Science teachers and hobby clubs want children to see how a motor's power reaches a wheel, and then to build that path themselves. They need a small battery robot car made of plug-together blocks. It has a propeller at the nose, which turns whenever the car drives, and pulls a two-wheeled trailer. Children of eight and over build it, drive it forwards and backwards on a table or floor, let the trailer jack-knife, take everything apart and build something else. The works must stay visible, and building must need no tools.

The maker is a mid-sized toy firm with its own assembly benches, printing and packing. Suppliers nearby offer machining, sheet and wire work, casting, plastics and rubber processing, wood, textiles, coating and electronics.

| Need | Target or limit |
|---|---|
| Volume | 20,000 sets a year |
| Supply | two AA cells, IEC LR6, at most 14.5 x 50.5 mm, changed without tools |
| Drive | 3 V, 1.5 W; forward, off, reverse; 3 hours on one set of cells |
| Speed on the level | 0.2 to 0.35 m/s |
| Ramp, with trailer | 5 degrees |
| Propeller tip speed | at most 3 m/s |
| Trailer swing | at least 90 degrees each way |
| Size, trailer straight | at most 500 x 150 x 200 mm high |
| Mass with cells | at most 400 g |
| Child's push on the control or the hitch | 10 N, nothing breaks |
| Joints between blocks | hold 20 N, part below 80 N |
| Works cost | under 20 euros without cells, tooling spread over five years |
| Safety | EN 71-1 and EN 62115 |

## Design

**A slow propeller and a high nose**

I start with the drive force. At an estimated 330 g the car weighs 3.24 N. A 5 degree ramp takes 0.28 N of that, and I allow 5% of the weight, 0.16 N, for rolling. The driven tyres must push with 0.44 N.

Could the propeller push? Straight on a small motor at 9,500 rpm, an 82 mm propeller has a tip speed of 41 m/s, which is out of the question near fingers. Slowed about 25 times it is harmless, but it moves air at roughly 0.7 m/s, and 1.2 x 0.0053 x 0.7² is 3 mN. So the wheels drive, and the propeller only shows that the line shaft turns.

The propeller also sets the car's height. With 71 mm wheels straight on the front block, the shaft would lie 35.5 mm up and the 41 mm blades would hit the floor. I put 31 mm wheels on supports below the row instead. The shaft then lies 72 mm up and the blades clear the floor by 31 mm. The trailer has no propeller, so it takes the large wheels directly.

**Power through joints that come apart**

The blocks are faceted capsules, 46 mm over their port faces, on a 65 mm pitch. Every port carries the same hollow octagonal stud, 12.5 mm over the flats and 9.25 mm long. A round plug would let parts twist; the octagon keys them in eight positions. Sockets grip by four ribs 0.05 mm under size, and both sides taper by 0.6 degrees. I expect 45 to 65 N to part a new joint and 30 to 45 N once it has bedded in.

A frame 130 motor fits one capsule and is a cheap standard part. With 31 mm tyres the speed range means 123 to 216 rpm, a reduction of 44 to 77. One spur pair with a 12-tooth pinion of module 0.6 would need a wheel far larger than the capsule. A worm would fit, but it wastes power and turns the shaft out of the row. I use four 12:27 pairs, stacked on two axes 11.7 mm apart, which give 25.6:1 with three identical cluster gears. In the front capsule a 16-tooth pinion meets 24-tooth crown wheels, and a like pair sits in the front support. The total is 57.7:1.

That gives 9,500 / 57.7 = 165 rpm, or 0.27 m/s. The motor's 0.7 mN m becomes 0.7 x 57.7 x 0.6 = 24 mN m at the axle; the ramp needs 0.44 N x 15.5 mm = 7 mN m. Stalled, the motor could push with 121 / 15.5 = 7.8 N, more than the whole car weighs, so on the floor the tyres slip first. A stall means that somebody holds a wheel or the propeller.

Between capsules the shafts must find each other blind. Each ends in a three-dog coupling whose dogs rise to ridges, so two of them turn each other aside as the blocks go together. One shape serves all 13 places.

Gears run nylon against acetal, except that the three cluster gears, all acetal, also mesh with one another. They are greased, on steel shafts in plain bores of the clear ABS shells, with 0.15 mm of play, or 0.2 mm on the axles. Every pressed gear stops on a shoulder or a blind floor, so no gauge is needed. The drive axle is 4 mm steel: 10 N on one tyre, 29 mm out from its bearing, bends it to 294 / 6.3 = 47 MPa.

**Holding the row and the trailer**

If a child presses 10 N on the middle capsule, a joint beside it sees 5 N x 42 mm = 210 N mm. A bedded-in plug levers off at about 30 N x 8 mm = 240 N mm, which is too close. So each joint gets a second tie. Two black bars run along the sides of the middle and rear capsules, and the battery tube bridges the middle and front ones.

For the trailer, 65 mm bars would be the obvious choice. At 90 degrees, though, the trailer's tyre would overlap the rear tyre by 5 mm. Bars of 94 mm clear it by 24 mm, and the car is still short enough. Two clear discs on a rivet make the pivot. With 10 N at its end the bar sees 10 x 85 = 850 N mm at its open-ribbed section, about 13 MPa, against roughly 40 for ABS.

**Cells, control and leads**

A cell of 50.5 mm cannot lie in a capsule with 43 mm inside, so both go end to end in a tube 122 mm long. With the switch box on top of the tube the car would stand about 213 mm high. I set the box on the rear capsule instead.

A bought slide switch is cheap but wants wires soldered inside the box. My lever carries two bronze wipers that run directly on the backs of four lead sockets, so there is nothing to solder. A sprung plunger snaps it into forward, off or reverse; I expect about 2 N at the knob. Four leads with 2 mm plugs run outside, where children can trace the circuit. One resettable fuse of 0.9 A guards the cells against a shorted lead. Another, of 0.5 A, is glued on the motor's can, where a stall's warmth helps to trip it.

**Making and building 20,000**

The cost aim rules out machined gears and screws in every capsule. Nearly everything is moulded: 35 shapes, so tooling is the main cost and I reuse what I can. The trailer's body is simply a second gear capsule. Each capsule is a bowl with five whole studs and a lid with the sixth. An even split would cut four studs along the seam, just where sockets squeeze them. The price is four slides in each bowl mould. Shafts are headed from wire, contacts headed, stamped or coiled.

Gears and motor go into the open bowl, couplings are pressed on against an anvil, grease goes in, and the lid is welded by ultrasound. Its ridges melt until inner pads meet, so the split bearings keep their size. Wires are soldered before their contacts touch plastic. Capsules cannot be opened again; a worn one is replaced whole. Wheels come off with their caps, cells lie under a lid with two latches, and the switch box has two screws.

**Against the brief**

- Visible works, no tools: met; gears and motor sit in clear shells, and the blocks push together by hand.
- Supply: met; a 15 mm bore takes the largest LR6, two of 50.5 mm leave 3.4 mm for the spring in the 104.4 mm between the plates, and a fingernail frees the lid.
- Drive: 3 V and three positions, met. Lasting 1.5 W isn't shown: its 0.5 A is all that the motor fuse holds at room temperature, and on a warm can it holds less. That current has to be worked out, and if it falls short, a larger fuse chosen that still trips in a stall. Three hours at the rated 0.5 A takes 1.5 Ah, which alkaline cells should hold, but run time is to be tested, as is whether the warm motor fuse trips early.
- Speed: within the range by calculation, to be tested with fresh and with tired cells. The 0.27 m/s belongs to the motor's full 0.7 mN m. On the level the tyres need 0.16 N x 15.5 mm = 2.5 mN m, or 0.04 mN m at the motor, and the gears lose at most 40% of 0.7, or 0.28 mN m. Together that is 9% of the 3.5 mN m at stall, so the motor drops 1,100 rpm from its free 12,000: 0.31 m/s at 3 V. For 0.2 m/s it must turn at 7,100 rpm, which takes (7,100 + 1,100) / 4,000 = 2.05 V. At so light a load alkaline cells should stay above that for three hours. Faster gears would risk the upper limit, since the motor's free speed already gives 0.34 m/s.
- Ramp: torque is ample; grip is to be tested, since only the front wheels drive. First their share of the weight on the slope has to be worked out, to see what friction the 0.44 N needs.
- Propeller: met, 1.6 m/s, and 2.0 m/s at the motor's free speed.
- Swing: met, 113 degrees each way. There is no stop: the rim of the trailer's wheel meets the rear tyre and rubs.
- Size: met, 412 mm long, about 130 mm wide over the side lead, 174 mm high with the knob upright.
- Mass: met on the 330 g estimate.
- 10 N push: to be tested; the trailer's bar holds by calculation. If a child holds the car and lifts the hitch, 10 N x 94 mm exceeds what the plug joint resists, and it comes apart. The switch box can tip off too: 5 N on the knob, 73 mm above the box's lower joint, makes 365 N mm, more than a bedded-in plug may hold, and the brief's 10 N makes twice that. Whether blocks may part at 10 N, as long as nothing breaks, is a question for the buyer and still open. If they may not, the box and the hitch's bar each need a second tie to the row. Ordinary switching must not part them in any case. So the detent has a soft spring of 0.35 mm wire, which presses with 1.7 N in a notch and 2.4 N on a crest. The knob should then move at about 2 N, which makes 2 x 73 = 146 N mm. The wipers are 0.15 mm thick; at 0.2 mm they would press 2.4 times as hard, and their drag could stop the lever short of its notch. Whether the lever snaps home and the wipers make good contact is to be tested.
- Joint forces: to be tested. They hang on 0.05 mm, so the moulds must be fitted to 0.02 mm.
- Volume: moulding, heading and stamping suit 20,000 sets.
- Cost: not costed, so the 20 euros aren't shown. Parts, assembly and the tooling, spread over 100,000 sets, have to be priced before release. The shared coupling, the reused capsule, the welded lids and the standard motor serve it.
- Standards: to be tested, above all small parts, shorted leads and a stalled motor's heat.

One more trade-off: the two wheels of each pair turn together, so they scrub in tight turns.

design.py (build123d, millimetres) builds the pieces and their assembly, and ends with product, the parts list, where each made piece names the folder of its shop programs. Its other words: bodies: what moves as one, the first standing still; joins: how the copies of a body hold; joints: a tree, each at 0 in the pose drawn; stops: copies that meet at the end of a range; couples: gears, screws, belts and cables; followers: pushed along until they touch; rolls: how it runs on the floor; springs: their two ends; cables: drawn only; order: each copy with the way it comes from, and how far; show: about six seconds of the product at work; set: formed after fitting; along: threaded on before the wire is fixed; bends: pressed aside as the other moves; yearly: how many are made in a year; spec: the ratings, loads, sizes and flows of such a product; drives: what moves each axis. Part 1 of 3:

FILE: design.py
"""Capsule construction kit, built as a tractor with a propeller and a trailer."""

from itertools import permutations, product as cartesian
from math import acos, asin, atan, atan2, cos, degrees, exp, hypot, log, pi, radians, sin, tan

from build123d import *


# The kit's grid and its octagonal port
PITCH = 65  # capsule to capsule
DIAGONAL = 94  # between the sockets of a diagonal bar
FACE = 23  # a capsule's centre to its port faces
STUD = 12.5  # over the flats
STUD_LENGTH = 9.25
STUD_BORE = 9.8
TIGHT = 0.05  # of a socket's four ribs on a stud; bedded in, it pulls off with 30 to 45 N. The moulds are fitted to 0.02 here
RELIEF, LAND = 0.2, 1.5  # the flats behind the ribs, and the ribs' width
PRESS = 0.04  # of metal pins and shafts in their seats; knurls add 0.1
PLAY = 0.2  # in plain bearings
MESH_PLAY, THRUST = 0.15, 0.1  # in the bearings that keep gears in mesh, and behind bevel gears
LEAD = 0.4  # lead-in chamfers
WALL = 1.3
RIB = 1
DRAFT = 1
RIB_DRAFT = 0.6  # of ribs, and the self-locking taper of studs and sockets
SOCKET = STUD - TIGHT
TIP = FACE + STUD_LENGTH
CONNECTOR = 16  # over the flats
CONNECTOR_LENGTH = PITCH - 2 * FACE

# Capsule shells
PORT_CORNER = 9.6  # half the diagonal of a square port face
FACET_CORNER = 8.5  # half the cross diagonal of a rhombic facet
EAR = 9.2  # half the diagonal of the tab that carries a side port across the seam
PEG_RADIUS = 19.8  # seam pegs from the centre
PEG, PEG_LENGTH, PEG_PLAY, PEG_PAD = 1.6, 2.4, 0.1, 3.6
DIRECTOR, DIRECTOR_HEIGHT, WELD_GAP = 0.6, 0.45, 0.1  # the ridges that melt in the ultrasonic welds, and the gap that they fill
CROWN_WALL = 11.2  # the walls that carry the crown wheels' shafts
TRAIN_FRONT, TRAIN_REAR, TRAIN_BEARING = -7, 7.6, 2.4  # the walls round the reduction gears, and their bearings' length

# Shafts and dog couplings
SHAFT, AXLE = 2, 4
JOURNAL, AXLE_BARREL = 3, 5  # their thicker lengths, whose shoulders the gears are pressed home against
SHAFT_END, STUB_END = 28, 4.8  # from a capsule's centre; both bottom in blind bores, which sets the end play
THROUGH_SHAFT, OUTPUT_SHAFT, STUB_SHAFT, SHORT_SHAFT, UPRIGHT_SHAFT = 2 * SHAFT_END, 31, SHAFT_END - STUB_END, 17, 16
AXLE_LENGTH = 85
SHAFT_CHAMFER = 0.25
COUPLING, COUPLING_LENGTH = 7, 6.6
COUPLING_SEAT = FACE + PLAY  # its back, from a capsule's centre
DOGS, DOG_HEIGHT, DOG_BORE, DOG_POINT = 3, 4.8, 3.2, 1.2
DOG_FOOT, DOG_ANGLE = 59, 56  # a dog's width in degrees, at its foot and under its point

# Gears
PRESSURE_ANGLE = 20
SPUR_MODULE, PINION_TEETH, WHEEL_TEETH, SPUR_SHIFT, SPUR_BACKLASH = 0.6, 12, 27, 0.25, 0.12
ADDENDUM = 1.15  # long teeth, which stay in mesh when the bearings' play is taken up
GEAR_STEP, GEAR_WIDTH, GEAR_HUB, GEAR_HUB_LENGTH, GEAR_NOSE = 3.6, 2, 4, 1, 0.4
GATE_AT, GATE_POCKET, GATE_POCKET_DEPTH = 4.5, 2.6, 0.4  # in the output wheel
LAY_OFFSET = SPUR_MODULE * (PINION_TEETH + WHEEL_TEETH) / 2
LAY_PIN = 18
BEVEL_MODULE, BEVEL_TEETH, CROWN_TEETH, BEVEL_BACKLASH = 0.7, 16, 24, 0.14
BEVEL_NOSE, BEVEL_TOE, BEVEL_BACK, BEVEL_HUB_END, BEVEL_HUB = 3.5, 5.9, 8.9, 10.4, 5.6  # from the cones' apex, and the hub's diameter
CROWN_TOE, CROWN_FLOOR, CROWN_BACK, CROWN_RECESS = 3.7, 5.3, 7.4, 12  # from the cones' apex, and the recess's diameter
BEVEL_STEP, CROWN_NOSE, CROWN_STEP = 9.4, 3.8, 10.3  # the steps in the bores, and the nose that closes a crown wheel's, from the cones' apex
NOSE_BOSS, AXLE_BOSS = 4.4, 7.5
SPUR_RATIO = WHEEL_TEETH / PINION_TEETH
BEVEL_RATIO = CROWN_TEETH / BEVEL_TEETH

# Motor, frame 130
MOTOR, MOTOR_FLATS, MOTOR_LENGTH, MOTOR_CAP = 20.1, 15.1, 25, 5
MOTOR_NOSE, MOTOR_NOSE_LENGTH, MOTOR_TAIL, MOTOR_TAIL_LENGTH = 6.15, 1.7, 10, 2.3
MOTOR_SHAFT_OUT, MOTOR_SHAFT_LENGTH = 10, 38
BRUSH_BLOCK, BRUSH_BLOCK_HEIGHT, TAG_REACH = 8.5, 1.4, 7
MOTOR_FRONT = -18  # from its capsule's centre
CRADLES = (-14, 30), (-6, 21)  # place and width
MOTOR_FUSE_AT = -1  # from its capsule's centre
MOTOR_RPM, MOTOR_RATED, MOTOR_STALL, GEAR_EFFICIENCY = 9500, 0.0007, 0.0035, 0.6  # loaded speed, N m

# Wheels, their supports and the propeller
SMALL_TYRE, SMALL_RIM, SMALL_WIDTH, SMALL_TREADS = 31, 26, 13.5, 12
LARGE_TYRE, LARGE_RIM, LARGE_WIDTH, LARGE_TREADS = 71, 67.5, 14, 24
SMALL_RIM_WALL, LARGE_RIM_WALL, WEB, TREAD_DEPTH, TREAD_BAND = 1.8, 1.5, 1.4, 0.35, 5
RIDGE, STRETCH = 0.5, 0.022  # what keeps a tyre on its rim
SMALL_SEAT, LARGE_SEAT = 40.6, 45.4  # the hub flanges, from the middle of the axle
FLANGE, AXLE_FLANGE, COUPLER_FLANGE = 1.6, 20, 21
SMALL_MIDDLE, LARGE_MIDDLE = SMALL_WIDTH / 2 - FLANGE, 2  # the tyres' middle planes, from the hub flanges
WHEEL_PEG, WHEEL_PEG_LENGTH, WHEEL_HUB, WHEEL_HUB_LENGTH = 9, 10.5, 13, 4
COUPLER_STEP, COUPLER_STEP_HEIGHT = 18.5, 0.5  # on the back of the coupler hub's flange
CAP_FLANGE, CAP_KNOB, CAP_LENGTH = 18, 13, 9.5
CAP_TIGHT, CAP_RELIEF, CAP_MOUTH = 0.04, 1.2, 2.6  # its ribs stand on a thin wall, past the stiff flange: it comes off with its wheel at 30 N
HEXAGON_RADIUS, HEXAGON = 15.5, 9.4  # windows of the large wheel
TRIANGLE_APEX, TRIANGLE_BASE, TRIANGLE_WIDTH = 12.5, 25.5, 15
SLEEVE_FLANGE, SLEEVE_BOSS, SLEEVE_BOSS_LENGTH = 18, 5.2, 5.4
SLEEVE_FLOOR = PITCH - FACE  # from the centre of the capsule that carries it
PROPELLER, PROPELLER_HUB, PROPELLER_HUB_LENGTH = 82, 21.6, 6.4
BLADES, BLADE_PITCH, BLADE_THICKNESS = 3, 30, 1.8
BLADE_EDGE = [(9.9, 3), (18, 4.3), (27, 5.6), (34, 5.8), (39, 3.8)]  # radius and half width, seen along the shaft
DOME = 19.5  # a support's centre to its side faces
DOME_TOP, DOME_SKIRT, DOME_COVER = 14.5, -9.5, 1.2  # from the axle
DOME_ROOM, DOME_PAD = 16.4, 7.6  # the thrust pads' faces from the middle, and their width

# Bars and hitch
BAR_WIDTH, BAR_THICKNESS, BAR_WALL = 18, 7.5, 1.4
SCALLOP, SCALLOP_DEPTH = 3, 0.3  # in the middle of the straight bar's edges
DRAWBAR_DEPTH, DRAWBAR_HEAD, DRAWBAR_COLLAR = 10, 20.6, 17
DRAWBAR_SLANT = 35  # of the ribs underneath
SWIVEL_DISC, SWIVEL_FLOOR, SWIVEL_PLAY = 17, 3, 0.3
RIVET, RIVET_LENGTH, RIVET_HEAD, RIVET_HEAD_HEIGHT, RIVET_BORE, RIVET_ROLL = 3, 8, 6, 0.9, 2.1, 5  # DIN 6791

# Battery tube, for two IEC LR6 cells
TUBE, TUBE_BORE, TUBE_LENGTH, TUBE_END, TUBE_SEAM = 19, 15, 122.4, 3, 3
TUBE_HEIGHT = 52  # above the capsules' centres
CELL, CELL_LENGTH, CELL_BUTTON, CELL_BUTTON_HEIGHT = 14.3, 50.3, 5.1, 1.2
PLATE, PLATE_THICKNESS, PLATE_EAR, PLATE_SLOT = 14.4, 0.5, 2, 1
SPRING, SPRING_WIRE, SPRING_FITTED, SPRING_FREE = 8, 0.5, 3.8, 11
MINUS_PLATE = -53.8  # its back, from the tube's middle
FIRST_CELL = MINUS_PLATE + PLATE_THICKNESS + SPRING_FITTED
PLUS_PLATE = FIRST_CELL + 2 * CELL_LENGTH
SILL, SILL_TOP = 0.7, -SPRING / 2  # proud of the plus plate, so that only a cell's button reaches it
SIGN, SIGN_DEPTH, SIGN_AT = 4, 0.3, 43  # plus and minus, sunk in the floor
TUBE_SOCKET, TUBE_SOCKET_AT, TUBE_SOCKET_PROUD = 3, 56.5, 0.4
TUBE_SOCKET_SQUARE = 3.2  # its middle, which lies between the side walls and against the end wall
PIP, SOCKET_PIP_HEIGHT, PLATE_PIP_HEIGHT = 1.1, 4, 2.6  # what is melted down over the sockets and the plates' ears
LATCH, LATCH_THICKNESS, LATCH_END, BARB, BARB_WIDTH, BARB_AT = 8, 1.25, -8.3, 0.7, 3.8, -6.3
LATCH_WINDOW = BARB_WIDTH + 2 * PLAY, 2.8
NAIL = 1.5  # the notch behind each latch's tip
FUSE, FUSE_THICKNESS, FUSE_LEGS, LEG = 7.4, 3, 5.1, 0.5
BACKING = FUSE / 2 + 0.5  # the ribs behind the plates, from the middle

# Switch box; its own z runs from the plug face to the lid
BOX_WIDTH, BOX_HEIGHT, BOX_DEPTH, BOX_LID, BOX_CORNER = 42, 2 * FACE, 17.5, 1.5, 2
BOX_MIDDLE = (BOX_DEPTH + BOX_LID) / 2
LID_NOTCH, LID_NOTCH_DEPTH, LID_NOTCH_AT = 3.5, 0.8, 18.5  # in the lid's side edges
LID_PIT, LID_PIT_DEPTH, LID_PIT_AT = 2.6, 0.5, (-17, -5.5)
PLUG_ACROSS, PLUG_UP = 14, 7
THROW = 22  # the lever to each side of off
LEVER_AT, LEVER_THICKNESS, LEVER_DISC, LEVER_STEM, STEM_THICKNESS = 8.5, 2.2, 20, 6, 3
KNOB, KNOB_LENGTH, KNOB_RADIUS = 11.5, 13, 31.5
PIVOT, PIVOT_HUB, PIVOT_HUB_END = 4, 7, 13.5
WIPER_AT, WIPER_THICKNESS, WIPER_ROOT, WIPER_GAP, FINGER_WIDTH = 7.4, 0.15, (4.2, 6.9), 1.4, 4.6
WIPER_PRESS, CONTACT_DOME = 0.7, 0.9  # the lever's end float takes 0.2 of the press
STAKE, STAKE_RADIUS, STAKE_ANGLE, STAKE_HEAD, STAKE_HEAD_HEIGHT = 1.6, 5.5, 50, 2.4, 0.6
NOTCH_ROOT, NOTCH_RAMP, NOTCH_TOP = 21.2, 32, 17  # the detent's notches, whose ramps meet in crests; the knob takes about 2 N
PLUNGER, PLUNGER_HEIGHT, PLUNGER_LENGTH, PLUNGER_NOSE = 5.6, 6.4, 12, 0.6
PLUNGER_BORE, PLUNGER_BORE_DEPTH = 3.8, 8.8
CHANNEL_BACK, CHANNEL_POCKET, CHANNEL_END, CHANNEL_TOP, CHEEK = 5.9, 6.6, 17.9, 16.5, 1.2  # the plunger's guide on the lever
DETENT_SPRING, DETENT_WIRE, DETENT_COILS, DETENT_FREE = 3.6, 0.35, 14, 17.5  # 1.7 N in a notch, 2.4 N on a crest
SCREW, SCREW_LENGTH, SCREW_HEAD, SCREW_SEAT, SCREW_BOSS = 2.2, 9.5, 4.2, 7.5, 4.8
SCREWS = [(-16.2, -18.2), (16.2, 18.2)]
PLUNGER_FLOOR = LEVER_AT + LEVER_THICKNESS
PLUNGER_TIP = NOTCH_ROOT + PLUNGER_NOSE - PLUNGER_NOSE / cos(radians(NOTCH_RAMP))
DETENT_FITTED = round(PLUNGER_TIP - PLUNGER_LENGTH + PLUNGER_BORE_DEPTH - CHANNEL_BACK, 1)
CONTACT_RADIUS = hypot(PLUG_ACROSS, PLUG_UP)
CONTACTS = [(x * PLUG_ACROSS, y * PLUG_UP) for x in (-1, 1) for y in (-1, 1)]
CONTACT_ANGLE = degrees(atan2(PLUG_UP, PLUG_ACROSS))
FINGERS = 0, CONTACT_ANGLE + THROW, 180 - CONTACT_ANGLE - THROW  # round the lever; each socket that is in use has a finger to itself
WIPER_ANGLES = [FINGERS[-1] / 2 + angle for angle in (0, 180)]
CONTACT_TIP = WIPER_AT - WIPER_THICKNESS + WIPER_PRESS
SLOT = FACE * tan(radians(THROW)) + LEVER_STEM / 2 / cos(radians(THROW))  # half its length

# Leads with 2 mm plugs
PIN, PIN_LENGTH, PIN_HOLE = 2, 5.5, 5.8
GRIP, GRIP_LENGTH, PLUG_LENGTH, LEAD_WIRE = 5.2, 19, 28, 1.2
SWITCH_SOCKET, SWITCH_SOCKET_RIM, SWITCH_SOCKET_RIM_HEIGHT, SWITCH_SOCKET_GRIP = 3.6, 5, 0.8, 3
SOCKET_BOSS, SOCKET_LAND, SOCKET_RAMP = 6.8, 4.8, 0.9  # round the switch sockets; the ramp lifts a rocked lever's fingers onto the dome
SOCKET_BOSS_TOP = CONTACT_TIP - CONTACT_DOME + PEG_PLAY
MOTOR_SOCKET, SOCKET_GROOVE, SOCKET_GROOVE_WIDTH, SOCKET_GROOVES = 5, 4.4, 0.8, (2.2, 4.8)
MOTOR_SOCKET_TAIL, TAIL_BORE, TAIL_ROLL, TAIL_ROLL_HEIGHT = 3, 2.1, 4.6, 0.45
LUG_RING, LUG_HOLE, LUG_THICKNESS, LUG_WIDTH, LUG_EYE = 5.5, 3.2, 0.3, 3, 1.4  # a solder tag for M3
LUG_BEND, LUG_TAIL, LUG_ANGLE = 4.5, 6, 45  # from its hole to its bend, and on to its eye

ROW = SMALL_TYRE / 2 + DOME_TOP + CONNECTOR_LENGTH + FACE  # height of the capsules' centres
HITCH_ANGLE, HITCH_REACH = -113, 113.2  # the trailer from straight behind, and as far as it swings
PROPELLER_ANGLE, LARGE_WHEEL_ANGLE = 55, 8
SWIVEL_HEIGHT = (LARGE_TYRE / 2 + FACE - (ROW - FACE)) / 2

X, Y, Z = Vector(1, 0, 0), Vector(0, 1, 0), Vector(0, 0, 1)
UP = Align.CENTER, Align.CENTER, Align.MIN
DOWN = Align.CENTER, Align.CENTER, Align.MAX
SLOPE, TAPER = tan(radians(DRAFT)), tan(radians(RIB_DRAFT))


def polar(radius, angle):
    return radius * cos(radians(angle)), radius * sin(radians(angle))


def out(centre, way, distance=0, spin=0):
    """A place on one of a centre's axes, facing outward. Places that face each other stand half a turn apart, as the dogs of two couplings do."""
    across = Z.cross(way) if abs(way.Z) < 0.5 else X * way.Z
    return Plane(centre + way * distance, across, way).location * Rot(0, 0, spin)


def octagon(flats, plane=Plane.XY):
    with BuildSketch(plane) as sketch:
        RegularPolygon(flats / 2, 8, major_radius=False, rotation=22.5)
    return sketch.sketch


def profile(*points):
    """Half a section through the z axis, from (radius, z) corners."""
    with BuildSketch(Plane.XZ) as sketch:
        Polygon(*points, align=None)
    return sketch.sketch


def stud(root=1):
    """The kit's plug: a hollow, tapered octagon that stands on z = 0 and reaches into the wall below."""
    with BuildPart() as part:
        extrude(octagon(STUD + 2 * TAPER * root, Plane.XY.offset(-root)), root + STUD_LENGTH, taper=RIB_DRAFT)
        chamfer(part.edges().group_by(Axis.Z)[-1], LEAD)
        with Locations((0, 0, -root)):
            Cone(STUD_BORE / 2 - TAPER * root, STUD_BORE / 2 + TAPER * STUD_LENGTH, root + STUD_LENGTH, align=UP, mode=Mode.SUBTRACT)
    return part.part


def stud_ribs(bore, length):
    """Four ribs in a stud's hollow, which steady what stands in it"""
    with BuildPart() as part:
        for angle in (0, 90):
            with BuildSketch():
                Rectangle(STUD - WALL, RIB + PLAY, rotation=angle)
            extrude(amount=length, taper=RIB_DRAFT)
        Cone(bore / 2, bore / 2 + TAPER * length, length, align=UP, mode=Mode.SUBTRACT)
    return part.part


def socket(flats, depth, through=False, relief=RELIEF):
    """The room of a tapered octagonal socket from z = 0 up, with a lead-in at its mouth and, if it goes through, at its far end. flats: over its ribs."""
    with BuildPart() as part:
        if relief:
            extrude(octagon(flats + relief), depth, taper=RIB_DRAFT)
            with PolarLocations(0, 2, 0, 180):
                Box(2 * flats, LAND, depth, align=UP, mode=Mode.SUBTRACT)
        extrude(octagon(flats), depth, taper=RIB_DRAFT)
        extrude(octagon(flats + 2 * LEAD), 2 * LEAD, taper=45)
        if through:
            extrude(octagon(flats + 2 * (LEAD - TAPER * depth), Plane.XY.offset(depth)), -2 * LEAD, taper=45)
    return part.part


def twin_socket():
    """Two of the kit's sockets, back to back on z = 0."""
    with BuildPart() as part:
        add(Pos(0, 0, -CONNECTOR_LENGTH / 2) * socket(SOCKET, CONNECTOR_LENGTH / 2))
        mirror(about=Plane.XY)
    return part.part


def shaft_hole(diameter, start, end):
    """The room of a round seat along z, with a lead-in at its start."""
    lead = SHAFT_CHAMFER * (1 if end > start else -1)
    with BuildPart() as part:
        revolve(profile((0, start), (diameter / 2 + SHAFT_CHAMFER, start), (diameter / 2, start + lead), (diameter / 2, end), (0, end)))
    return part.part


def director(start, end, way):
    """The ridge that melts in an ultrasonic weld, from start to end; it points up or down as way is 1 or -1"""
    run = Vector(end) - Vector(start)
    with BuildPart() as part:
        with BuildSketch(Plane(start, Z.cross(run), (run.X, run.Y, 0))):
            Polygon((-way * DIRECTOR / 2, 0), (way * DIRECTOR / 2, 0), (0, way * DIRECTOR_HEIGHT), align=None)
        extrude(amount=run.length, dir=run.normalized())
    return part.part


def facets(face, skirt=0):
    """Corners of half a faceted ball, on z = 0 or on a skirt below it. The upright facets lean in by the draft."""
    middle = (FACE + PORT_CORNER) / 2
    corners = {tuple(v * s * face / FACE for v, s in zip(corner, signs))
               for kind in ((PORT_CORNER, 0, FACE), (FACET_CORNER, middle, middle))
               for corner in permutations(kind) for signs in cartesian((1, -1), repeat=3)}
    corners = sorted({(x, y, z) for x, y, z in corners if z >= 0} | {(x, y, -skirt) for x, y, z in corners if z == 0})
    lean = SLOPE / face
    return [(x / (1 + lean * z), y / (1 + lean * z), z * (1 + SLOPE) / (1 + lean * z)) for x, y, z in corners]


# Capsules: a bowl with five ports and a lid with the sixth, each on its seam with the main shaft along x

SIDES = X, Y, -X, -Y
GEAR_PORTS = SHAFT + MESH_PLAY, SHAFT + MESH_PLAY, JOURNAL + MESH_PLAY, SHAFT + MESH_PLAY


def diamond(half, plane):
    with BuildSketch(plane) as sketch:
        RegularPolygon(half, 4)
    return sketch.sketch


def half_ball(walls):
    """Half a faceted shell with a port on its pole and walls (x, y, length, width) inside."""
    with BuildPart() as room:
        ConvexPolyhedron(facets(FACE - WALL))
        for x, y, length, width in walls:
            with BuildSketch():
                with Locations((x, y)):
                    Rectangle(length, width)
            extrude(amount=FACE, taper=-RIB_DRAFT, mode=Mode.SUBTRACT)
        with BuildSketch():  # pads for the pegs
            with PolarLocations(PEG_RADIUS + PEG_PAD / 2, 4, 45):
                RectangleRounded(2 * PEG_PAD, PEG_PAD, PEG_PAD * 0.4)
        extrude(amount=FACE, taper=-RIB_DRAFT, mode=Mode.SUBTRACT)
    with BuildPart() as part:
        ConvexPolyhedron(facets(FACE))
        add(Pos(0, 0, FACE) * stud())
        add(room.part, mode=Mode.SUBTRACT)
    return part.part


def bowl(walls, seats, ports=GEAR_PORTS, pole=SHAFT + MESH_PLAY):
    """ports: the bearing holes toward +x, +y, -x and -y."""
    with BuildPart() as ear:
        extrude(diamond(EAR, Plane.YZ.offset(FACE)), -2 * WALL)
        with BuildSketch(Plane.XY.offset(-EAR)):
            Rectangle(2 * (FACE - WALL + SLOPE * EAR), 2 * FACE)
        extrude(amount=FACE, taper=DRAFT, mode=Mode.SUBTRACT)
        add(out(Vector(), X, FACE) * stud())
    with BuildPart() as part:
        add(half_ball(walls))
        add(seats, mode=Mode.SUBTRACT)
        with PolarLocations(0, 4):
            add(ear.part)
        for way, hole in (*zip(SIDES, ports), (Z, pole)):
            add(out(Vector(), way, FACE) * shaft_hole(hole, 0, -2 * WALL), mode=Mode.SUBTRACT)
        with PolarLocations(PEG_RADIUS, 4, 45):
            Cylinder((PEG + PEG_PLAY) / 2, PEG_LENGTH + 0.5, align=UP, mode=Mode.SUBTRACT)
    return part.part


def lid(walls, seats):
    """Its rim and notches stand back and carry ridges. These melt into the gap until the pegs' pads and the inner walls meet the bowl's,
    so the bearings keep their size."""
    middle = FACE - WALL / 2
    with BuildPart() as part:
        add(half_ball(walls))
        add(seats, mode=Mode.SUBTRACT)
        for way in SIDES:  # notches that the bowl's tabs are welded into
            extrude(diamond(EAR + WELD_GAP, Plane(way * (FACE - 2 * WALL), Z, way)), 3 * WALL, mode=Mode.SUBTRACT)
        with BuildSketch():
            Rectangle(PITCH, PITCH)
            add(octagon(2 * (FACE - WALL - PLAY)), mode=Mode.SUBTRACT)
        extrude(amount=WELD_GAP, mode=Mode.SUBTRACT)
        with PolarLocations(0, 4):
            add(director((middle - LEAD, EAR + LEAD, WELD_GAP), (EAR + LEAD, middle - LEAD, WELD_GAP), -1))
            for side in (1, -1):
                add(director((middle, side * (EAR - DIRECTOR), WELD_GAP + DIRECTOR), (middle, 0, WELD_GAP + EAR), -1))
        with Locations((0, 0, FACE)):
            Cylinder((SHAFT + MESH_PLAY) / 2, 4 * WALL, mode=Mode.SUBTRACT)
        with PolarLocations(PEG_RADIUS, 4, 45):
            Cone(PEG / 2 - 0.1, PEG / 2, PEG_LENGTH, align=DOWN)
    return part.part


def rod(diameter, length, at, way):
    return Solid.make_cylinder(diameter / 2, length, Plane(Vector(at) - way * length / 2, z_dir=way))


def crown_bearings():
    """Walls and half bores for the two cross shafts"""
    return [(0, side * (CROWN_WALL + RIB / 2), 9, RIB) for side in (1, -1)], [rod(SHAFT + MESH_PLAY, 2 * CROWN_WALL + 4 * RIB, (0, 0, 0), Y)]


def train_bearings():
    """Walls and half bores for the reduction gears' shafts, and stops for the lay pin"""
    middle, width = (TRAIN_FRONT + TRAIN_REAR) / 2, 2 * LAY_OFFSET + 6
    walls = [(x, 0, RIB, width) for x in (TRAIN_FRONT - RIB / 2, TRAIN_REAR + RIB / 2)]
    stops = [(middle + end * (LAY_PIN / 2 + 0.1), side * LAY_OFFSET, 2.4, RIB) for end in (1, -1) for side in (1, -1)]
    bearings = (TRAIN_FRONT - TRAIN_BEARING / 2, JOURNAL), (TRAIN_REAR + TRAIN_BEARING / 2, SHAFT)
    pads = [(x, 0, TRAIN_BEARING, journal + TRAIN_BEARING) for x, journal in bearings]
    seats = [rod(SHAFT + PRESS, LAY_PIN + PLAY, (middle, side * LAY_OFFSET, 0), X) for side in (1, -1)]
    return walls + stops + pads, seats + [rod(journal + MESH_PLAY, 2 * TRAIN_BEARING, (x, 0, 0), X) for x, journal in bearings]


def motor_section(play=0, plane=Plane.XY):
    with BuildSketch(plane) as sketch:
        Circle((MOTOR + play) / 2)
        Rectangle(2 * MOTOR, MOTOR_FLATS + play, mode=Mode.INTERSECT)
    return sketch.sketch


def motor_cradles():
    """Ribs round the motor's can and flats"""
    (front, _), (rear, _) = CRADLES
    with BuildPart() as can:
        extrude(motor_section(PEG_PLAY, Plane((front - RIB, 0, 0), Z, X)), rear - front + 2 * RIB)
    return [(x, 0, RIB, width) for x, width in CRADLES], [can.part]


def make_gear_bowl():
    return bowl(*crown_bearings())


def make_gear_lid():
    return lid(*crown_bearings())


def make_reduction_bowl():
    return bowl(*train_bearings())


def make_reduction_lid():
    return lid(*train_bearings())


MOTOR_PORTS = MOTOR_SOCKET_TAIL - PRESS, SHAFT + PLAY, SHAFT + 3 * PLAY, SHAFT + PLAY


def make_motor_bowl():
    walls, seats = motor_cradles()
    stops = [(MOTOR_FRONT - PLAY - 2, side * 4.2, 4, RIB) for side in (1, -1)]  # ahead of the can
    with BuildPart() as part:
        add(bowl(walls + stops, seats, MOTOR_PORTS, MOTOR_PORTS[0]))
        with Locations(*[out(Vector(), way, FACE) for way in (X, Z)]):
            add(stud_ribs(MOTOR_SOCKET + PEG_PLAY, STUD_LENGTH - 2))
    return part.part


def make_motor_lid():
    walls, seats = motor_cradles()
    rear = MOTOR_FRONT + MOTOR_LENGTH + PEG_PLAY + TAPER * MOTOR / 2 + RIB / 2  # a wall behind the end cap
    buttresses = [(rear + FACE / 2, side * (MOTOR_TAIL / 2 + WALL), FACE, RIB) for side in (1, -1)]  # they tie it to the shell
    return lid([*walls, (rear, 0, RIB, MOTOR_TAIL + 2 * WALL + RIB), *buttresses], [*seats, rod(MOTOR_TAIL + PEG_PLAY, 3 * RIB, (rear, 0, 0), X)])


def make_connector():
    with BuildPart() as part:
        extrude(octagon(CONNECTOR), CONNECTOR_LENGTH / 2, both=True, taper=RIB_DRAFT)
        add(twin_socket(), mode=Mode.SUBTRACT)
    return part.part


# Shafts, couplings and gears


# The thicker lengths: diameter, start and end along the shaft
THROUGH_BARREL = JOURNAL, SHAFT_END - FACE, SHAFT_END + BEVEL_STEP
OUTPUT_BARREL = JOURNAL, OUTPUT_SHAFT - SHAFT_END - TRAIN_FRONT - PLAY, OUTPUT_SHAFT - SHAFT_END + FACE
UPRIGHT_BARREL = JOURNAL, 0, BEVEL_STEP - BEVEL_NOSE
FREE_BARREL = AXLE_BARREL, AXLE_LENGTH / 2 - DOME_ROOM + PLAY, AXLE_LENGTH / 2 + DOME_ROOM - PLAY
DRIVE_BARREL = AXLE_BARREL, FREE_BARREL[1], AXLE_LENGTH / 2 + CROWN_STEP


def shaft(length, diameter=SHAFT, barrel=None):
    with BuildPart() as part:
        Cylinder(diameter / 2, length, align=UP)
        if barrel:
            thick, start, end = barrel
            with Locations((0, 0, start)):
                Cylinder(thick / 2, end - start, align=UP)
        rims = part.edges().filter_by(GeomType.CIRCLE).group_by(Axis.Z)
        chamfer(rims[0] + rims[-1], SHAFT_CHAMFER)
    return part.part


def make_through_shaft():
    return shaft(THROUGH_SHAFT, SHAFT, THROUGH_BARREL)


def make_output_shaft():
    return shaft(OUTPUT_SHAFT, SHAFT, OUTPUT_BARREL)


def make_stub_shaft():
    return shaft(STUB_SHAFT)


def make_short_shaft():
    return shaft(SHORT_SHAFT)


def make_upright_shaft():
    return shaft(UPRIGHT_SHAFT, SHAFT, UPRIGHT_BARREL)


def make_axle():
    return shaft(AXLE_LENGTH, AXLE, FREE_BARREL)


def make_drive_axle():
    return shaft(AXLE_LENGTH, AXLE, DRIVE_BARREL)


def make_lay_pin():
    with BuildPart() as part:
        Cylinder(SHAFT / 2, LAY_PIN, align=UP)
        chamfer(part.edges().filter_by(GeomType.CIRCLE), SHAFT / 10)
    return part.part


def make_coupling():
    top, lean = COUPLING_LENGTH + DOG_HEIGHT, TAPER * (DOG_HEIGHT + LEAD)
    with BuildPart() as part:
        revolve(profile((0, 0), (COUPLING / 2 - LEAD, 0), (COUPLING / 2 - 0.08, LEAD), (COUPLING / 2, COUPLING_LENGTH), (COUPLING / 2 - lean, top + LEAD),
                        (DOG_BORE / 2 + lean, top + LEAD), (DOG_BORE / 2, COUPLING_LENGTH), (0, COUPLING_LENGTH)))
        for k in range(DOGS):  # the gaps open out until they meet, so each dog ends in a ridge and turns its mate aside
            angle = (k + 0.5) * 360 / DOGS
            levels = []
            for z, dog in ((COUPLING_LENGTH, DOG_FOOT), (top - DOG_POINT, DOG_ANGLE), (top + DOG_POINT, -DOG_ANGLE)):
                gap = 360 / DOGS - dog
                with BuildSketch(Plane.XY.offset(z), mode=Mode.PRIVATE) as level:
                    Polygon((0, 0), *[polar(COUPLING, angle + side * gap / 2) for side in (-1, 0, 1)], align=None)
                levels.append(level.sketch.face())
            loft(levels, ruled=True, mode=Mode.SUBTRACT)
        add(shaft_hole(SHAFT - PRESS, 0, SHAFT_END - COUPLING_SEAT), mode=Mode.SUBTRACT)
    return part.part


def teeth(count, root, flank, plane):
    """A toothed outline with a tooth on +x. flank: (radius, half angle) at the flank's foot, middle and tip."""
    foot, tip, step = flank[0], flank[-1], 360 / count
    with BuildLine() as tooth:
        for side in (-1, 1):
            ThreePointArc(*[polar(radius, side * half) for radius, half in flank])
            if root < foot[0]:
                Line(polar(root, side * foot[1]), polar(foot[0], side * foot[1]))
        Line(polar(tip[0], -tip[1]), polar(tip[0], tip[1]))
        Line(polar(root, foot[1]), polar(root, step - foot[1]))
    return plane * Face(Wire([edge.rotate(Axis.Z, k * step) for k in range(count) for edge in tooth.edges()]))


def spur_teeth(count, shift, backlash, z):
    """Involute teeth."""
    pressure, pitch = radians(PRESSURE_ANGLE), SPUR_MODULE * count / 2
    base, root, tip = pitch * cos(pressure), pitch - (ADDENDUM + 0.25 - shift) * SPUR_MODULE, pitch + (ADDENDUM + shift) * SPUR_MODULE
    thickness = SPUR_MODULE * (pi / 2 + 2 * shift * tan(pressure)) - backlash

    def half(radius):
        roll = acos(base / radius)
        return degrees(thickness / 2 / pitch + tan(pressure) - pressure - tan(roll) + roll)

    foot = max(base, root)
    return teeth(count, root, [(r, half(r)) for r in (foot, (foot + tip) / 2, tip)], Plane.XY.offset(z))


def bevel_teeth(count, mate, z):
    """Spherical involute teeth, cut square to the axis at z from the apex."""
    cone, distance = atan(count / mate), BEVEL_MODULE * hypot(count, mate) / 2
    base = asin(sin(cone) * cos(radians(PRESSURE_ANGLE)))
    root, tip = cone - atan(1.25 * BEVEL_MODULE / distance), cone + atan(BEVEL_MODULE / distance)

    def involute(angle):
        return acos(min(cos(angle) / cos(base), 1)) / sin(base) - acos(min(tan(base) / tan(angle), 1))

    def half(angle):
        return degrees((pi / 2 - BEVEL_BACKLASH / 2 / BEVEL_MODULE) / count + involute(cone) - involute(angle))

    foot = max(base, root)
    return teeth(count, z * tan(root), [(z * tan(a), half(a)) for a in (foot, (foot + tip) / 2, tip)], Plane.XY.offset(z))


def bevel_radius(count, mate):
    return BEVEL_MODULE * (count / 2 + mate / hypot(count, mate))


def make_input_pinion():
    with BuildPart() as part:
        extrude(spur_teeth(PINION_TEETH, SPUR_SHIFT, 0, 0), GEAR_STEP - PLAY - GEAR_NOSE)
        Cylinder(GEAR_HUB / 2, GEAR_STEP - PLAY, align=UP)
        add(shaft_hole(SHAFT - PRESS, 0, TRAIN_REAR - PLAY - STUB_END), mode=Mode.SUBTRACT)
    return part.part


def make_cluster_gear():
    shoulder = GEAR_HUB_LENGTH + GEAR_WIDTH
    with BuildPart() as part:
        Cylinder(GEAR_HUB / 2, 2 * GEAR_STEP - PLAY, align=UP)
        extrude(spur_teeth(WHEEL_TEETH, -SPUR_SHIFT, SPUR_BACKLASH, GEAR_HUB_LENGTH), GEAR_WIDTH)
        extrude(spur_teeth(PINION_TEETH, SPUR_SHIFT, 0, shoulder), 2 * GEAR_STEP - PLAY - GEAR_NOSE - shoulder)
        add(shaft_hole(SHAFT + MESH_PLAY, 0, 2 * GEAR_STEP), mode=Mode.SUBTRACT)
    return part.part


def make_output_wheel():
    with BuildPart() as part:
        Cylinder(GEAR_HUB / 2, GEAR_STEP - PLAY, align=UP)
        extrude(spur_teeth(WHEEL_TEETH, -SPUR_SHIFT, SPUR_BACKLASH, GEAR_HUB_LENGTH), GEAR_WIDTH)
        add(shaft_hole(SHAFT - PRESS, GEAR_STEP - PLAY, 0), mode=Mode.SUBTRACT)
        with Locations((GATE_AT, 0, GEAR_HUB_LENGTH + GEAR_WIDTH)):  # a pocket that keeps the gate's pip off the wall
            Cone(GATE_POCKET / 2 - GATE_POCKET_DEPTH, GATE_POCKET / 2, GATE_POCKET_DEPTH, align=DOWN, mode=Mode.SUBTRACT)
    return part.part


def make_bevel_pinion():
    with BuildPart() as part:
        loft([bevel_teeth(BEVEL_TEETH, CROWN_TEETH, z) for z in (BEVEL_TOE, BEVEL_BACK)], ruled=True)
        Cylinder(bevel_radius(BEVEL_TEETH, CROWN_TEETH), PITCH, mode=Mode.INTERSECT)
        with Locations((0, 0, BEVEL_BACK)):
            Cylinder(BEVEL_HUB / 2, BEVEL_HUB_END - BEVEL_BACK, align=UP)
            Cylinder(BEVEL_HUB / 2, BEVEL_BACK - BEVEL_NOSE, align=DOWN)
        add(shaft_hole(JOURNAL - PRESS, BEVEL_NOSE, BEVEL_STEP), mode=Mode.SUBTRACT)
        Cylinder(SHAFT / 2 + MESH_PLAY, PITCH, mode=Mode.SUBTRACT)  # the coupling's knurl passes clear
    return part.part


def crown_wheel(hub, hub_end):
    with BuildPart() as part:
        loft([bevel_teeth(CROWN_TEETH, BEVEL_TEETH, z) for z in (CROWN_TOE, CROWN_BACK)], ruled=True)
        Cylinder(bevel_radius(CROWN_TEETH, BEVEL_TEETH), PITCH, mode=Mode.INTERSECT)
        revolve(profile((0, 0), (CROWN_RECESS / 2 + LEAD, 0), (CROWN_RECESS / 2, CROWN_FLOOR), (0, CROWN_FLOOR)), mode=Mode.SUBTRACT)
        with Locations((0, 0, CROWN_BACK)):
            Cone(hub / 2, hub / 2 - SLOPE * (hub_end - CROWN_BACK), hub_end - CROWN_BACK, align=UP)
    return part.part


def make_crown_wheel():
    end = CROWN_WALL - THRUST
    with BuildPart() as part:
        add(crown_wheel(BEVEL_HUB, end))
        with Locations((0, 0, CROWN_NOSE)):
            Cone(NOSE_BOSS / 2 - 0.1, NOSE_BOSS / 2, CROWN_FLOOR - CROWN_NOSE, align=UP)
        add(shaft_hole(SHAFT - PRESS, end, STUB_END), mode=Mode.SUBTRACT)
    return part.part


def make_axle_crown_wheel():
    end = DOME_ROOM - THRUST
    with BuildPart() as part:
        add(crown_wheel(AXLE_BOSS, end))
        add(shaft_hole(AXLE_BARREL - PRESS, CROWN_FLOOR, CROWN_STEP), mode=Mode.SUBTRACT)
        with Locations((0, 0, CROWN_STEP)):  # the hub's knurl passes clear
            Cone(AXLE / 2 + MESH_PLAY, AXLE / 2 + MESH_PLAY + SLOPE * (end - CROWN_STEP), end - CROWN_STEP, align=UP, mode=Mode.SUBTRACT)
    return part.part


# Axle supports; the axle lies along y through the origin


def dome():
    centre = DOME_TOP - DOME
    with BuildPart() as room:
        with Locations((0, 0, centre)):
            ConvexPolyhedron(facets(DOME - WALL, DOME / 2))
        for side in (1, -1):  # thrust pads round the axle
            with BuildSketch(Plane.XY.offset(DOME_SKIRT - 1)):
                with Locations((0, side * (DOME_ROOM + PEG_PLAY + 3))):
                    Rectangle(DOME_PAD, 6)
            extrude(amount=2 * DOME, taper=-RIB_DRAFT, mode=Mode.SUBTRACT)
    with BuildPart() as part:
        with Locations((0, 0, centre)):
            ConvexPolyhedron(facets(DOME, DOME / 2))
        split(bisect_by=Plane.XY.offset(DOME_SKIRT))
        add(room.part, mode=Mode.SUBTRACT)
    return part.part


def axle_slot(play=0):
    """The slot that the axle comes in by, seen along the axle."""
    half = (AXLE + PLAY) / 2 - play
    with BuildSketch(Plane.XZ) as sketch:
        Circle(half)
        Polygon((-half, 0), (-half + DOME_SKIRT * 3 * SLOPE, DOME_SKIRT), (half - DOME_SKIRT * 3 * SLOPE, DOME_SKIRT), (half, 0), align=None)
    return sketch.sketch


def make_axle_gearbox():
    with BuildPart() as part:
        add(dome())
        with Locations((0, 0, DOME_TOP)):
            add(stud())
            add(stud_ribs(COUPLING + PLAY, COUPLING_LENGTH))
        with Locations((0, 0, BEVEL_HUB_END + THRUST)):  # the upright shaft's bearing
            Cone(SLEEVE_BOSS / 2, SLEEVE_BOSS / 2 + 0.1, DOME_TOP - BEVEL_HUB_END - 1, align=UP)
        Cylinder((SHAFT + MESH_PLAY) / 2, PITCH, mode=Mode.SUBTRACT)
        extrude(axle_slot(), PITCH, both=True, mode=Mode.SUBTRACT)
    return part.part


def make_axle_support():
    with BuildPart() as part:
        add(dome())
        add(Pos(0, 0, DOME_TOP) * stud())
        extrude(axle_slot(), PITCH, both=True, mode=Mode.SUBTRACT)
    return part.part


def make_support_cover():
    """Its rim stands back and carries ridges, which melt until the cover meets the thrust pads."""

    def outline(face, inset, z):
        grown = (face + SLOPE * (DOME_TOP - DOME - DOME_SKIRT)) / FACE
        with BuildSketch(Plane.XY.offset(z)) as sketch:
            Polygon(*[Vector(FACE * grown, side * PORT_CORNER * grown).rotate(Axis.Z, a) for a in range(0, 360, 90) for side in (-1, 1)], align=None)
            if inset:
                offset(amount=-inset, kind=Kind.INTERSECTION)
        return sketch.sketch

    with BuildPart() as tongues:  # they close the slots under the axle
        extrude(axle_slot(PEG_PLAY), PITCH, both=True)
        split(bisect_by=Plane.XY.offset(-(AXLE + PLAY) / 2), keep=Keep.BOTTOM)
        extrude(outline(DOME, 0, DOME_SKIRT), DOME, taper=DRAFT, mode=Mode.INTERSECT)
        extrude(outline(DOME, WALL + 0.2, DOME_SKIRT), DOME, taper=-DRAFT, mode=Mode.SUBTRACT)
    with BuildPart() as part:
        extrude(outline(DOME, 0, DOME_SKIRT), -DOME_COVER)
        extrude(outline(DOME - WALL, PEG_PLAY, DOME_SKIRT), WALL)  # a lip that locates it
        extrude(outline(DOME - WALL, PEG_PLAY + DOME_COVER, DOME_SKIRT), WALL, mode=Mode.SUBTRACT)
        with Locations((0, 0, DOME_SKIRT)):
            Box(DOME_PAD + 2 * PLAY, PITCH, 2 * WALL, align=UP, mode=Mode.SUBTRACT)
        add(tongues.part)
        with BuildSketch(Plane.XY.offset(DOME_SKIRT)):
            Rectangle(PITCH, PITCH)
            add(outline(DOME - WALL, PEG_PLAY, 0), mode=Mode.SUBTRACT)
            Rectangle(DOME_PAD + 2 * PLAY, PITCH, mode=Mode.SUBTRACT)
        extrude(amount=-WELD_GAP, mode=Mode.SUBTRACT)
        middle, reach, z = DOME + PEG_PLAY - WALL / 2, DOME * PORT_CORNER / FACE - DIRECTOR, DOME_SKIRT - WELD_GAP
        for start in (-45, 135):
            with PolarLocations(0, 3, start, 135):
                add(director((middle, -reach, z), (middle, reach, z), 1))
    return part.part


# Hubs, wheels and propeller; z = 0 is the face of the hub's flange


def hub(flange):
    with BuildPart() as part:
        extrude(octagon(WHEEL_PEG), WHEEL_PEG_LENGTH, taper=RIB_DRAFT)
        chamfer(part.edges().group_by(Axis.Z)[-1], LEAD)
        Cylinder(flange / 2, FLANGE, align=DOWN)
    return part.part


def make_axle_hub():
    floor = AXLE_LENGTH / 2 - SMALL_SEAT
    with BuildPart() as part:
        add(hub(AXLE_FLANGE))
        Cone(AXLE_BOSS / 2 - 0.1, AXLE_BOSS / 2, 2 * FLANGE, align=DOWN)
        add(shaft_hole(AXLE - PRESS, -2 * FLANGE, floor), mode=Mode.SUBTRACT)
        with Locations((0, 0, floor + FLANGE)):  # cored from the tip
            Cone(WHEEL_PEG / 2 - 2, WHEEL_PEG / 2 - 1.8, WHEEL_PEG_LENGTH, align=UP, mode=Mode.SUBTRACT)
    return part.part


def make_coupler_hub():
    floor = SLEEVE_BOSS_LENGTH - FLANGE
    with BuildPart() as part:
        add(hub(COUPLER_FLANGE))
        with BuildSketch(Plane.XY.offset(-FLANGE)):
            Circle(COUPLER_FLANGE)
            Circle(COUPLER_STEP / 2, mode=Mode.SUBTRACT)
        extrude(amount=COUPLER_STEP_HEIGHT, mode=Mode.SUBTRACT)
        with Locations((0, 0, -FLANGE)):  # room for the sleeve's boss
            Cone(SLEEVE_BOSS / 2 + LEAD, SLEEVE_BOSS / 2 + PLAY, SLEEVE_BOSS_LENGTH, align=UP, mode=Mode.SUBTRACT)
        add(shaft_hole(SHAFT - PRESS, floor, PITCH - SHAFT_END + SHORT_SHAFT - LARGE_SEAT), mode=Mode.SUBTRACT)
    return part.part


def make_coupler_sleeve():
    """z = 0 lies on the capsule's port face."""
    floor = SLEEVE_FLOOR - FACE
    with BuildPart() as part:
        with Locations((0, 0, floor)):
            Cone(CONNECTOR / 2 + 0.3, CONNECTOR / 2 + 0.5, floor, align=DOWN)
            Cylinder(SLEEVE_FLANGE / 2, FLANGE, align=UP)
            Cone(SLEEVE_BOSS / 2, SLEEVE_BOSS / 2 - 0.1, FLANGE + SLEEVE_BOSS_LENGTH - PLAY, align=UP)  # bearing
        add(socket(SOCKET, floor), mode=Mode.SUBTRACT)
        Cylinder((SHAFT + PLAY) / 2, PITCH, mode=Mode.SUBTRACT)
    return part.part


def make_cap():
    flats = WHEEL_PEG - CAP_TIGHT - 2 * TAPER * WHEEL_HUB_LENGTH
    with BuildPart() as part:
        Cone(CAP_KNOB / 2, CAP_KNOB / 2 - 0.3, CAP_LENGTH, align=UP)
        fillet(part.edges().filter_by(GeomType.CIRCLE).sort_by(Axis.Z)[-1], 1.5)
        Cylinder(CAP_FLANGE / 2, FLANGE, align=UP)
        extrude(octagon(flats + CAP_RELIEF), CAP_MOUTH, taper=RIB_DRAFT, mode=Mode.SUBTRACT)
        add(Pos(0, 0, CAP_MOUTH) * socket(flats - 2 * TAPER * CAP_MOUTH, CAP_LENGTH - 2 - CAP_MOUTH, relief=CAP_RELIEF), mode=Mode.SUBTRACT)
    return part.part


def rim_seat(radius, middle, width):
    """The tyre's seat with its ridge, as (radius, z) from one edge to the other."""
    edge = -TAPER * width / 2
    return [(radius + up, middle + z) for up, z in ((edge, -width / 2), (0, -1.5), (RIDGE - 0.1, -1), (RIDGE, 0), (RIDGE - 0.1, 1),
                                                    (0, 1.5), (edge, width / 2))]


def wheel(rim, wall, width, middle):
    """A rim, a web and a hub that slips on the octagonal peg; the cap keeps it there."""
    inner, lean = rim / 2 - wall, SLOPE * width
    with BuildPart() as part:
        revolve(profile((0, 0), (inner - lean, 0), (inner, middle - width / 2), *rim_seat(rim / 2, middle, width), (inner, middle + width / 2),
                        (inner - lean, WEB), (WHEEL_HUB / 2, WEB), (WHEEL_HUB / 2, WHEEL_HUB_LENGTH), (0, WHEEL_HUB_LENGTH)))
        add(socket(WHEEL_PEG + PEG_PLAY, WHEEL_HUB_LENGTH, through=True, relief=0), mode=Mode.SUBTRACT)
    return part.part


def make_small_wheel():
    return wheel(SMALL_RIM, SMALL_RIM_WALL, SMALL_WIDTH, SMALL_MIDDLE)


def make_large_wheel():
    with BuildSketch() as triangle:
        Polygon((TRIANGLE_APEX, 0), (TRIANGLE_BASE, -TRIANGLE_WIDTH / 2), (TRIANGLE_BASE, TRIANGLE_WIDTH / 2), align=None)
        fillet(triangle.vertices(), 1.2)
    with BuildPart() as part:
        add(wheel(LARGE_RIM, LARGE_RIM_WALL, LARGE_WIDTH, LARGE_MIDDLE))
        root = LARGE_RIM / 2 - LARGE_RIM_WALL - SLOPE * LARGE_WIDTH
        fillet([edge for edge in part.edges().filter_by(GeomType.CIRCLE) if abs(edge.radius - root) < 0.01], 1.5)
        with BuildSketch():
            with PolarLocations(HEXAGON_RADIUS, 4):
                RegularPolygon(HEXAGON / 2, 6, rotation=30)
            with PolarLocations(0, 4, 45):
                add(triangle.sketch)
        extrude(amount=WEB, mode=Mode.SUBTRACT)
    return part.part


def tyre(diameter, rim, width, treads):
    """About its middle plane, with staggered grooves in its shoulders. Its bore is stretched onto the rim."""
    outer = diameter / 2
    with BuildPart() as part:
        revolve(profile(*rim_seat(rim * (1 - STRETCH) / 2, 0, width), (outer - 0.7, width / 2), (outer - 0.1, width / 2 - 1), (outer, 0),
                        (outer - 0.1, 1 - width / 2), (outer - 0.7, -width / 2)))
        for side in (1, -1):
            with BuildSketch(Plane.XY.offset(side * TREAD_BAND / 2)):
                with PolarLocations(outer - TREAD_DEPTH + 2.5, treads, side * 90 / treads):
                    Circle(2.5)
            extrude(amount=side * width, mode=Mode.SUBTRACT)
    return part.part


def make_small_tyre():
    return tyre(SMALL_TYRE, SMALL_RIM, SMALL_WIDTH, SMALL_TREADS)


def make_large_tyre():
    return tyre(LARGE_TYRE, LARGE_RIM, LARGE_WIDTH, LARGE_TREADS)


def make_propeller():
    ring, inner, web = PROPELLER_HUB / 2, CAP_FLANGE / 2 + PLAY, WHEEL_HUB_LENGTH - WALL
    edge = ring - TAPER * PROPELLER_HUB_LENGTH / 2
    with BuildPart() as blade:
        with BuildSketch():
            with BuildLine():
                outline = Spline(*BLADE_EDGE, (PROPELLER / 2, 0), *[(r, -half) for r, half in reversed(BLADE_EDGE)])
                Line(outline @ 1, outline @ 0)
            make_face()
        extrude(amount=PITCH / 2, both=True)
        with Locations((0, 0, PROPELLER_HUB_LENGTH / 2)):
            Box(2 * PROPELLER, PROPELLER, BLADE_THICKNESS, rotation=(BLADE_PITCH, 0, 0), mode=Mode.INTERSECT)
    with BuildPart() as part:
        revolve(profile((0, 0), (WHEEL_HUB / 2, 0), (WHEEL_HUB / 2, web), (inner, web), (inner, 0), (edge, 0), (ring, PROPELLER_HUB_LENGTH / 2),
                        (edge, PROPELLER_HUB_LENGTH), (inner, PROPELLER_HUB_LENGTH), (inner, WHEEL_HUB_LENGTH), (0, WHEEL_HUB_LENGTH)))
        with PolarLocations(0, BLADES):
            add(blade.part)
        add(socket(WHEEL_PEG + PEG_PLAY, WHEEL_HUB_LENGTH, through=True, relief=0), mode=Mode.SUBTRACT)
    return part.part


# Bars and hitch


def bar_pockets(length, width, boss, count, plane, slant=0):
    """Pockets between the two sockets of a bar that lies along x about the origin, with ribs between them. Slanted ribs zigzag, against twisting."""
    with BuildSketch(plane) as sketch:
        Rectangle(length - boss * 0.7, width)
        with Locations((-length / 2, 0), (length / 2, 0)):
            Circle(boss / 2, mode=Mode.SUBTRACT)
        for k in range(1, count):
            with Locations(((length - boss) * (k / count - 0.5), 0)):
                Rectangle(RIB, 2 * width, rotation=slant * (-1) ** k, mode=Mode.SUBTRACT)
        fillet(sketch.vertices().filter_by(lambda v: abs(v.Y) > width / 2 - LEAD), 0.6)
    return sketch.sketch


def make_straight_bar():
    with BuildPart() as part:
        with BuildSketch():
            SlotCenterToCenter(PITCH, BAR_WIDTH)
        extrude(amount=BAR_THICKNESS, taper=DRAFT)
        fillet(part.edges().group_by(Axis.Z)[-1], 0.8)
        extrude(bar_pockets(PITCH, BAR_WIDTH - 2 * BAR_WALL, DRAWBAR_COLLAR, 2, Plane.XY), BAR_THICKNESS - BAR_WALL, taper=DRAFT, mode=Mode.SUBTRACT)
        with GridLocations(PITCH, 1, 2, 1):
            add(socket(SOCKET, BAR_THICKNESS, through=True), mode=Mode.SUBTRACT)
        with GridLocations(1, BAR_WIDTH + SCALLOP - 2 * SCALLOP_DEPTH, 1, 2):
            Cone(SCALLOP / 2, SCALLOP / 2 + SLOPE * BAR_THICKNESS, BAR_THICKNESS, align=UP, mode=Mode.SUBTRACT)
    return part.part

def make_diagonal_bar():
    half, collar = CONNECTOR_LENGTH / 2, DRAWBAR_COLLAR / 2
    underside = Plane.XY.offset(-DRAWBAR_DEPTH / 2)
    with BuildPart() as part:
        with BuildSketch(underside) as outline:
            Rectangle(DIAGONAL, BAR_WIDTH)
            with GridLocations(DIAGONAL, 1, 2, 1):
                Circle(DRAWBAR_HEAD / 2)
            fillet(outline.vertices().filter_by(lambda v: abs(abs(v.Y) - BAR_WIDTH / 2) < 0.01), 8)
        extrude(amount=DRAWBAR_DEPTH, taper=DRAFT)
        fillet(part.edges().group_by(Axis.Z)[-1], 0.8)
        with BuildPart(mode=Mode.PRIVATE) as collars:
            revolve(profile((0, -half), (collar - 0.6, -half), (collar - 0.1, 0.5 - half), (collar, 0), (collar - 0.1, half - 0.5),
                            (collar - 0.6, half), (0, half)))
        with GridLocations(DIAGONAL, 1, 2, 1):
            add(collars.part)
            add(twin_socket(), mode=Mode.SUBTRACT)
        extrude(bar_pockets(DIAGONAL, BAR_WIDTH - 2 * BAR_WALL, DRAWBAR_COLLAR + 1, 5, underside, DRAWBAR_SLANT), DRAWBAR_DEPTH - BAR_WALL,
                taper=DRAFT, mode=Mode.SUBTRACT)
    return part.part


def make_swivel_half():
    with BuildPart() as part:
        Cone(SWIVEL_DISC / 2, SWIVEL_DISC / 2 - SLOPE * SWIVEL_HEIGHT, SWIVEL_HEIGHT, align=UP)
        revolve(profile((RIVET, 0), (RIVET + LEAD, WALL), (SWIVEL_DISC / 2 - 2, WALL), (SWIVEL_DISC / 2 - 2 + LEAD, 0)),
                mode=Mode.SUBTRACT)  # relief in the running face
        add(Pos(0, 0, SWIVEL_HEIGHT) * stud())
        with Locations((0, 0, SWIVEL_FLOOR)):
            Cone(STUD_BORE / 2 - TAPER * (SWIVEL_HEIGHT - SWIVEL_FLOOR), STUD_BORE / 2, SWIVEL_HEIGHT - SWIVEL_FLOOR, align=UP, mode=Mode.SUBTRACT)
        Cylinder((RIVET + PLAY) / 2, PITCH, mode=Mode.SUBTRACT)
    return part.part


def make_rivet():
    """Only its hollow tail is rolled over, to a set height, so the shank doesn't swell and the swivel stays free."""
    grip, tail = 2 * SWIVEL_FLOOR + SWIVEL_PLAY, (RIVET - RIVET_BORE) / 2
    with BuildPart() as part:
        revolve(profile((0, RIVET_HEAD_HEIGHT), (RIVET_HEAD / 2 - LEAD, RIVET_HEAD_HEIGHT), (RIVET_HEAD / 2, LEAD), (RIVET_HEAD / 2, 0), (RIVET / 2, 0),
                        (RIVET / 2, -grip), (RIVET_ROLL / 2, -grip), (RIVET_ROLL / 2, -grip - tail), (RIVET_BORE / 2, -grip - tail),
                        (RIVET_BORE / 2, LEAD - grip), (0, LEAD - grip)))
    return part.part


# Battery tube; the cells lie along x through the origin

TUBE_FOOT = TUBE_HEIGHT - FACE - CONNECTOR_LENGTH  # the feet's seats, below the axis
LATCH_WALL = TUBE_LENGTH / 2 - LATCH_THICKNESS - PEG_PLAY


def tube_stud(seat):
    """A stud on the tube's skin, with a keel for the connector to stop on."""
    with BuildPart() as part:
        add(Pos(0, 0, seat) * stud(root=seat - TUBE_SEAM - 2))
        with Locations((0, 0, seat)):
            with GridLocations(STUD + 2, 1, 2, 1):
                Box(3, RIB, 1.5, align=DOWN)
    return part.part


def make_battery_trough(staked=True):
    """As moulded, the seats of the sockets and plates are open at the seam. The soldered contacts drop in, and pips are melted down over them."""
    with BuildPart() as part:
        Cylinder(TUBE / 2, TUBE_LENGTH, rotation=(0, 90, 0))
        split(bisect_by=Plane.XY.offset(TUBE_SEAM), keep=Keep.BOTTOM)
        with BuildSketch():
            Rectangle(TUBE_LENGTH, 2 * TUBE)
        extrude(amount=TUBE, both=True, taper=DRAFT, mode=Mode.INTERSECT)
        for x in (-PITCH / 2, PITCH / 2):
            add(Pos(x, 0, 0) * Rot(180, 0, 0) * tube_stud(TUBE_FOOT))
        with BuildPart(mode=Mode.SUBTRACT):
            Cylinder(TUBE_BORE / 2, TUBE_LENGTH, rotation=(0, 90, 0))
            Box(TUBE_LENGTH, TUBE_BORE, TUBE, align=UP)
            with BuildSketch(Plane.XY.offset(TUBE_SEAM)):
                Rectangle(TUBE_LENGTH - 2 * TUBE_END, 2 * TUBE)
            extrude(amount=-TUBE, taper=RIB_DRAFT, mode=Mode.INTERSECT)
        with BuildPart():  # ribs behind the plates, which take the cells' weight in a fall
            with BuildSketch(Plane.XY.offset(TUBE_SEAM - LEAD)):
                with Locations(*[(PLUS_PLATE + PLATE_THICKNESS + WALL / 2 + 0.05, side * (BACKING + 2)) for side in (1, -1)]):
                    Rectangle(WALL - 0.1, 4)
            extrude(amount=-TUBE, taper=-RIB_DRAFT)
            with BuildSketch(Plane.XY.offset(-TUBE_SOCKET)):
                with Locations(*[(MINUS_PLATE - 2.55, side * BACKING / 2) for side in (1, -1)]):
                    Rectangle(5, RIB)
            extrude(amount=-TUBE, taper=-RIB_DRAFT)
            with BuildSketch(Plane.XY.offset(SILL_TOP)):  # the sill that a cell's flat end stops on
                with Locations((PLUS_PLATE + (PLATE_THICKNESS - SILL) / 2, 0)):
                    Rectangle(SILL + PLATE_THICKNESS, TUBE)
            extrude(amount=-TUBE, taper=-RIB_DRAFT)
            with BuildSketch(Plane.XY.offset(BARB_AT + WALL)):  # pads over the nail notches
                with GridLocations(2 * (LATCH_WALL - NAIL - WALL / 2), 1, 2, 1):
                    Rectangle(WALL, TUBE)
            extrude(amount=-TUBE, taper=-RIB_DRAFT)
            Cylinder(TUBE_BORE / 2 + 1, TUBE_LENGTH, rotation=(0, 90, 0), mode=Mode.INTERSECT)
        with BuildPart(mode=Mode.SUBTRACT):  # sunk signs that say which way the cells lie
            with BuildSketch():
                with GridLocations(2 * SIGN_AT, 1, 2, 1):
                    Rectangle(SIGN, RIB)
                with Locations((SIGN_AT, 0)):
                    Rectangle(RIB, SIGN)
            extrude(amount=-TUBE)
            Cylinder(TUBE_BORE / 2 + SIGN_DEPTH, TUBE_LENGTH, rotation=(0, 90, 0), mode=Mode.INTERSECT)
        with GridLocations(2 * TUBE_SOCKET_AT, 1, 2, 1):
            Cylinder((TUBE_SOCKET + (0 if staked else PEG_PLAY)) / 2, 2 * TUBE, rotation=(90, 0, 0), mode=Mode.SUBTRACT)
        for back, way in ((MINUS_PLATE, 1), (PLUS_PLATE + PLATE_THICKNESS, -1)):  # seats of the plates' ears
            width, height = (PLATE_THICKNESS, PLATE_EAR) if staked else (PLATE_SLOT, TUBE)
            with Locations((back + way * width / 2, 0, 0)):
                Box(width, 2 * TUBE, height, align=UP, mode=Mode.SUBTRACT)
        if not staked:
            with GridLocations(2 * TUBE_SOCKET_AT, 1, 2, 1):
                Box(TUBE_SOCKET + PEG_PLAY, 2 * TUBE, TUBE, align=UP, mode=Mode.SUBTRACT)
            beside = (TUBE_SOCKET + PEG_PLAY + PIP) / 2
            for height, places in ((SOCKET_PIP_HEIGHT, [end * TUBE_SOCKET_AT + side * beside for end in (1, -1) for side in (1, -1)]),
                                   (PLATE_PIP_HEIGHT, [MINUS_PLATE + PLATE_SLOT + PIP / 2, PLUS_PLATE + PLATE_THICKNESS - PLATE_SLOT - PIP / 2])):
                with BuildSketch(Plane.XY.offset(TUBE_SEAM)):
                    with Locations(*[(x, side * (TUBE_BORE + WALL) / 2) for x in places for side in (1, -1)]):
                        Rectangle(PIP, WALL)
                extrude(amount=height, taper=RIB_DRAFT)
        with BuildPart(mode=Mode.PRIVATE) as recess:  # for the lid's latch, with its barb
            with BuildSketch(Plane.XY.offset(BARB_AT)):
                with Locations((LATCH_WALL + 2, 0)):
                    Rectangle(4, LATCH + 2 * PLAY)
            extrude(amount=TUBE, both=True, taper=-RIB_DRAFT)
            with BuildSketch(Plane.XZ):
                Polygon((LATCH_WALL - 1, BARB_AT), (LATCH_WALL + BARB, BARB_AT), (LATCH_WALL + BARB, BARB_AT + 0.5),
                        (LATCH_WALL - 1, BARB_AT + 4.5), align=None)
            extrude(amount=BARB_WIDTH / 2, both=True, mode=Mode.SUBTRACT)
            with BuildSketch(Plane.XY.offset(BARB_AT)):  # a finger nail goes in here and lifts the latch off its barb
                with Locations((LATCH_WALL, 0)):
                    Rectangle(2 * NAIL, LATCH + 2 * PLAY)
            extrude(amount=-TUBE, taper=-RIB_DRAFT)
        with PolarLocations(0, 2):
            add(recess.part, mode=Mode.SUBTRACT)
    return part.part
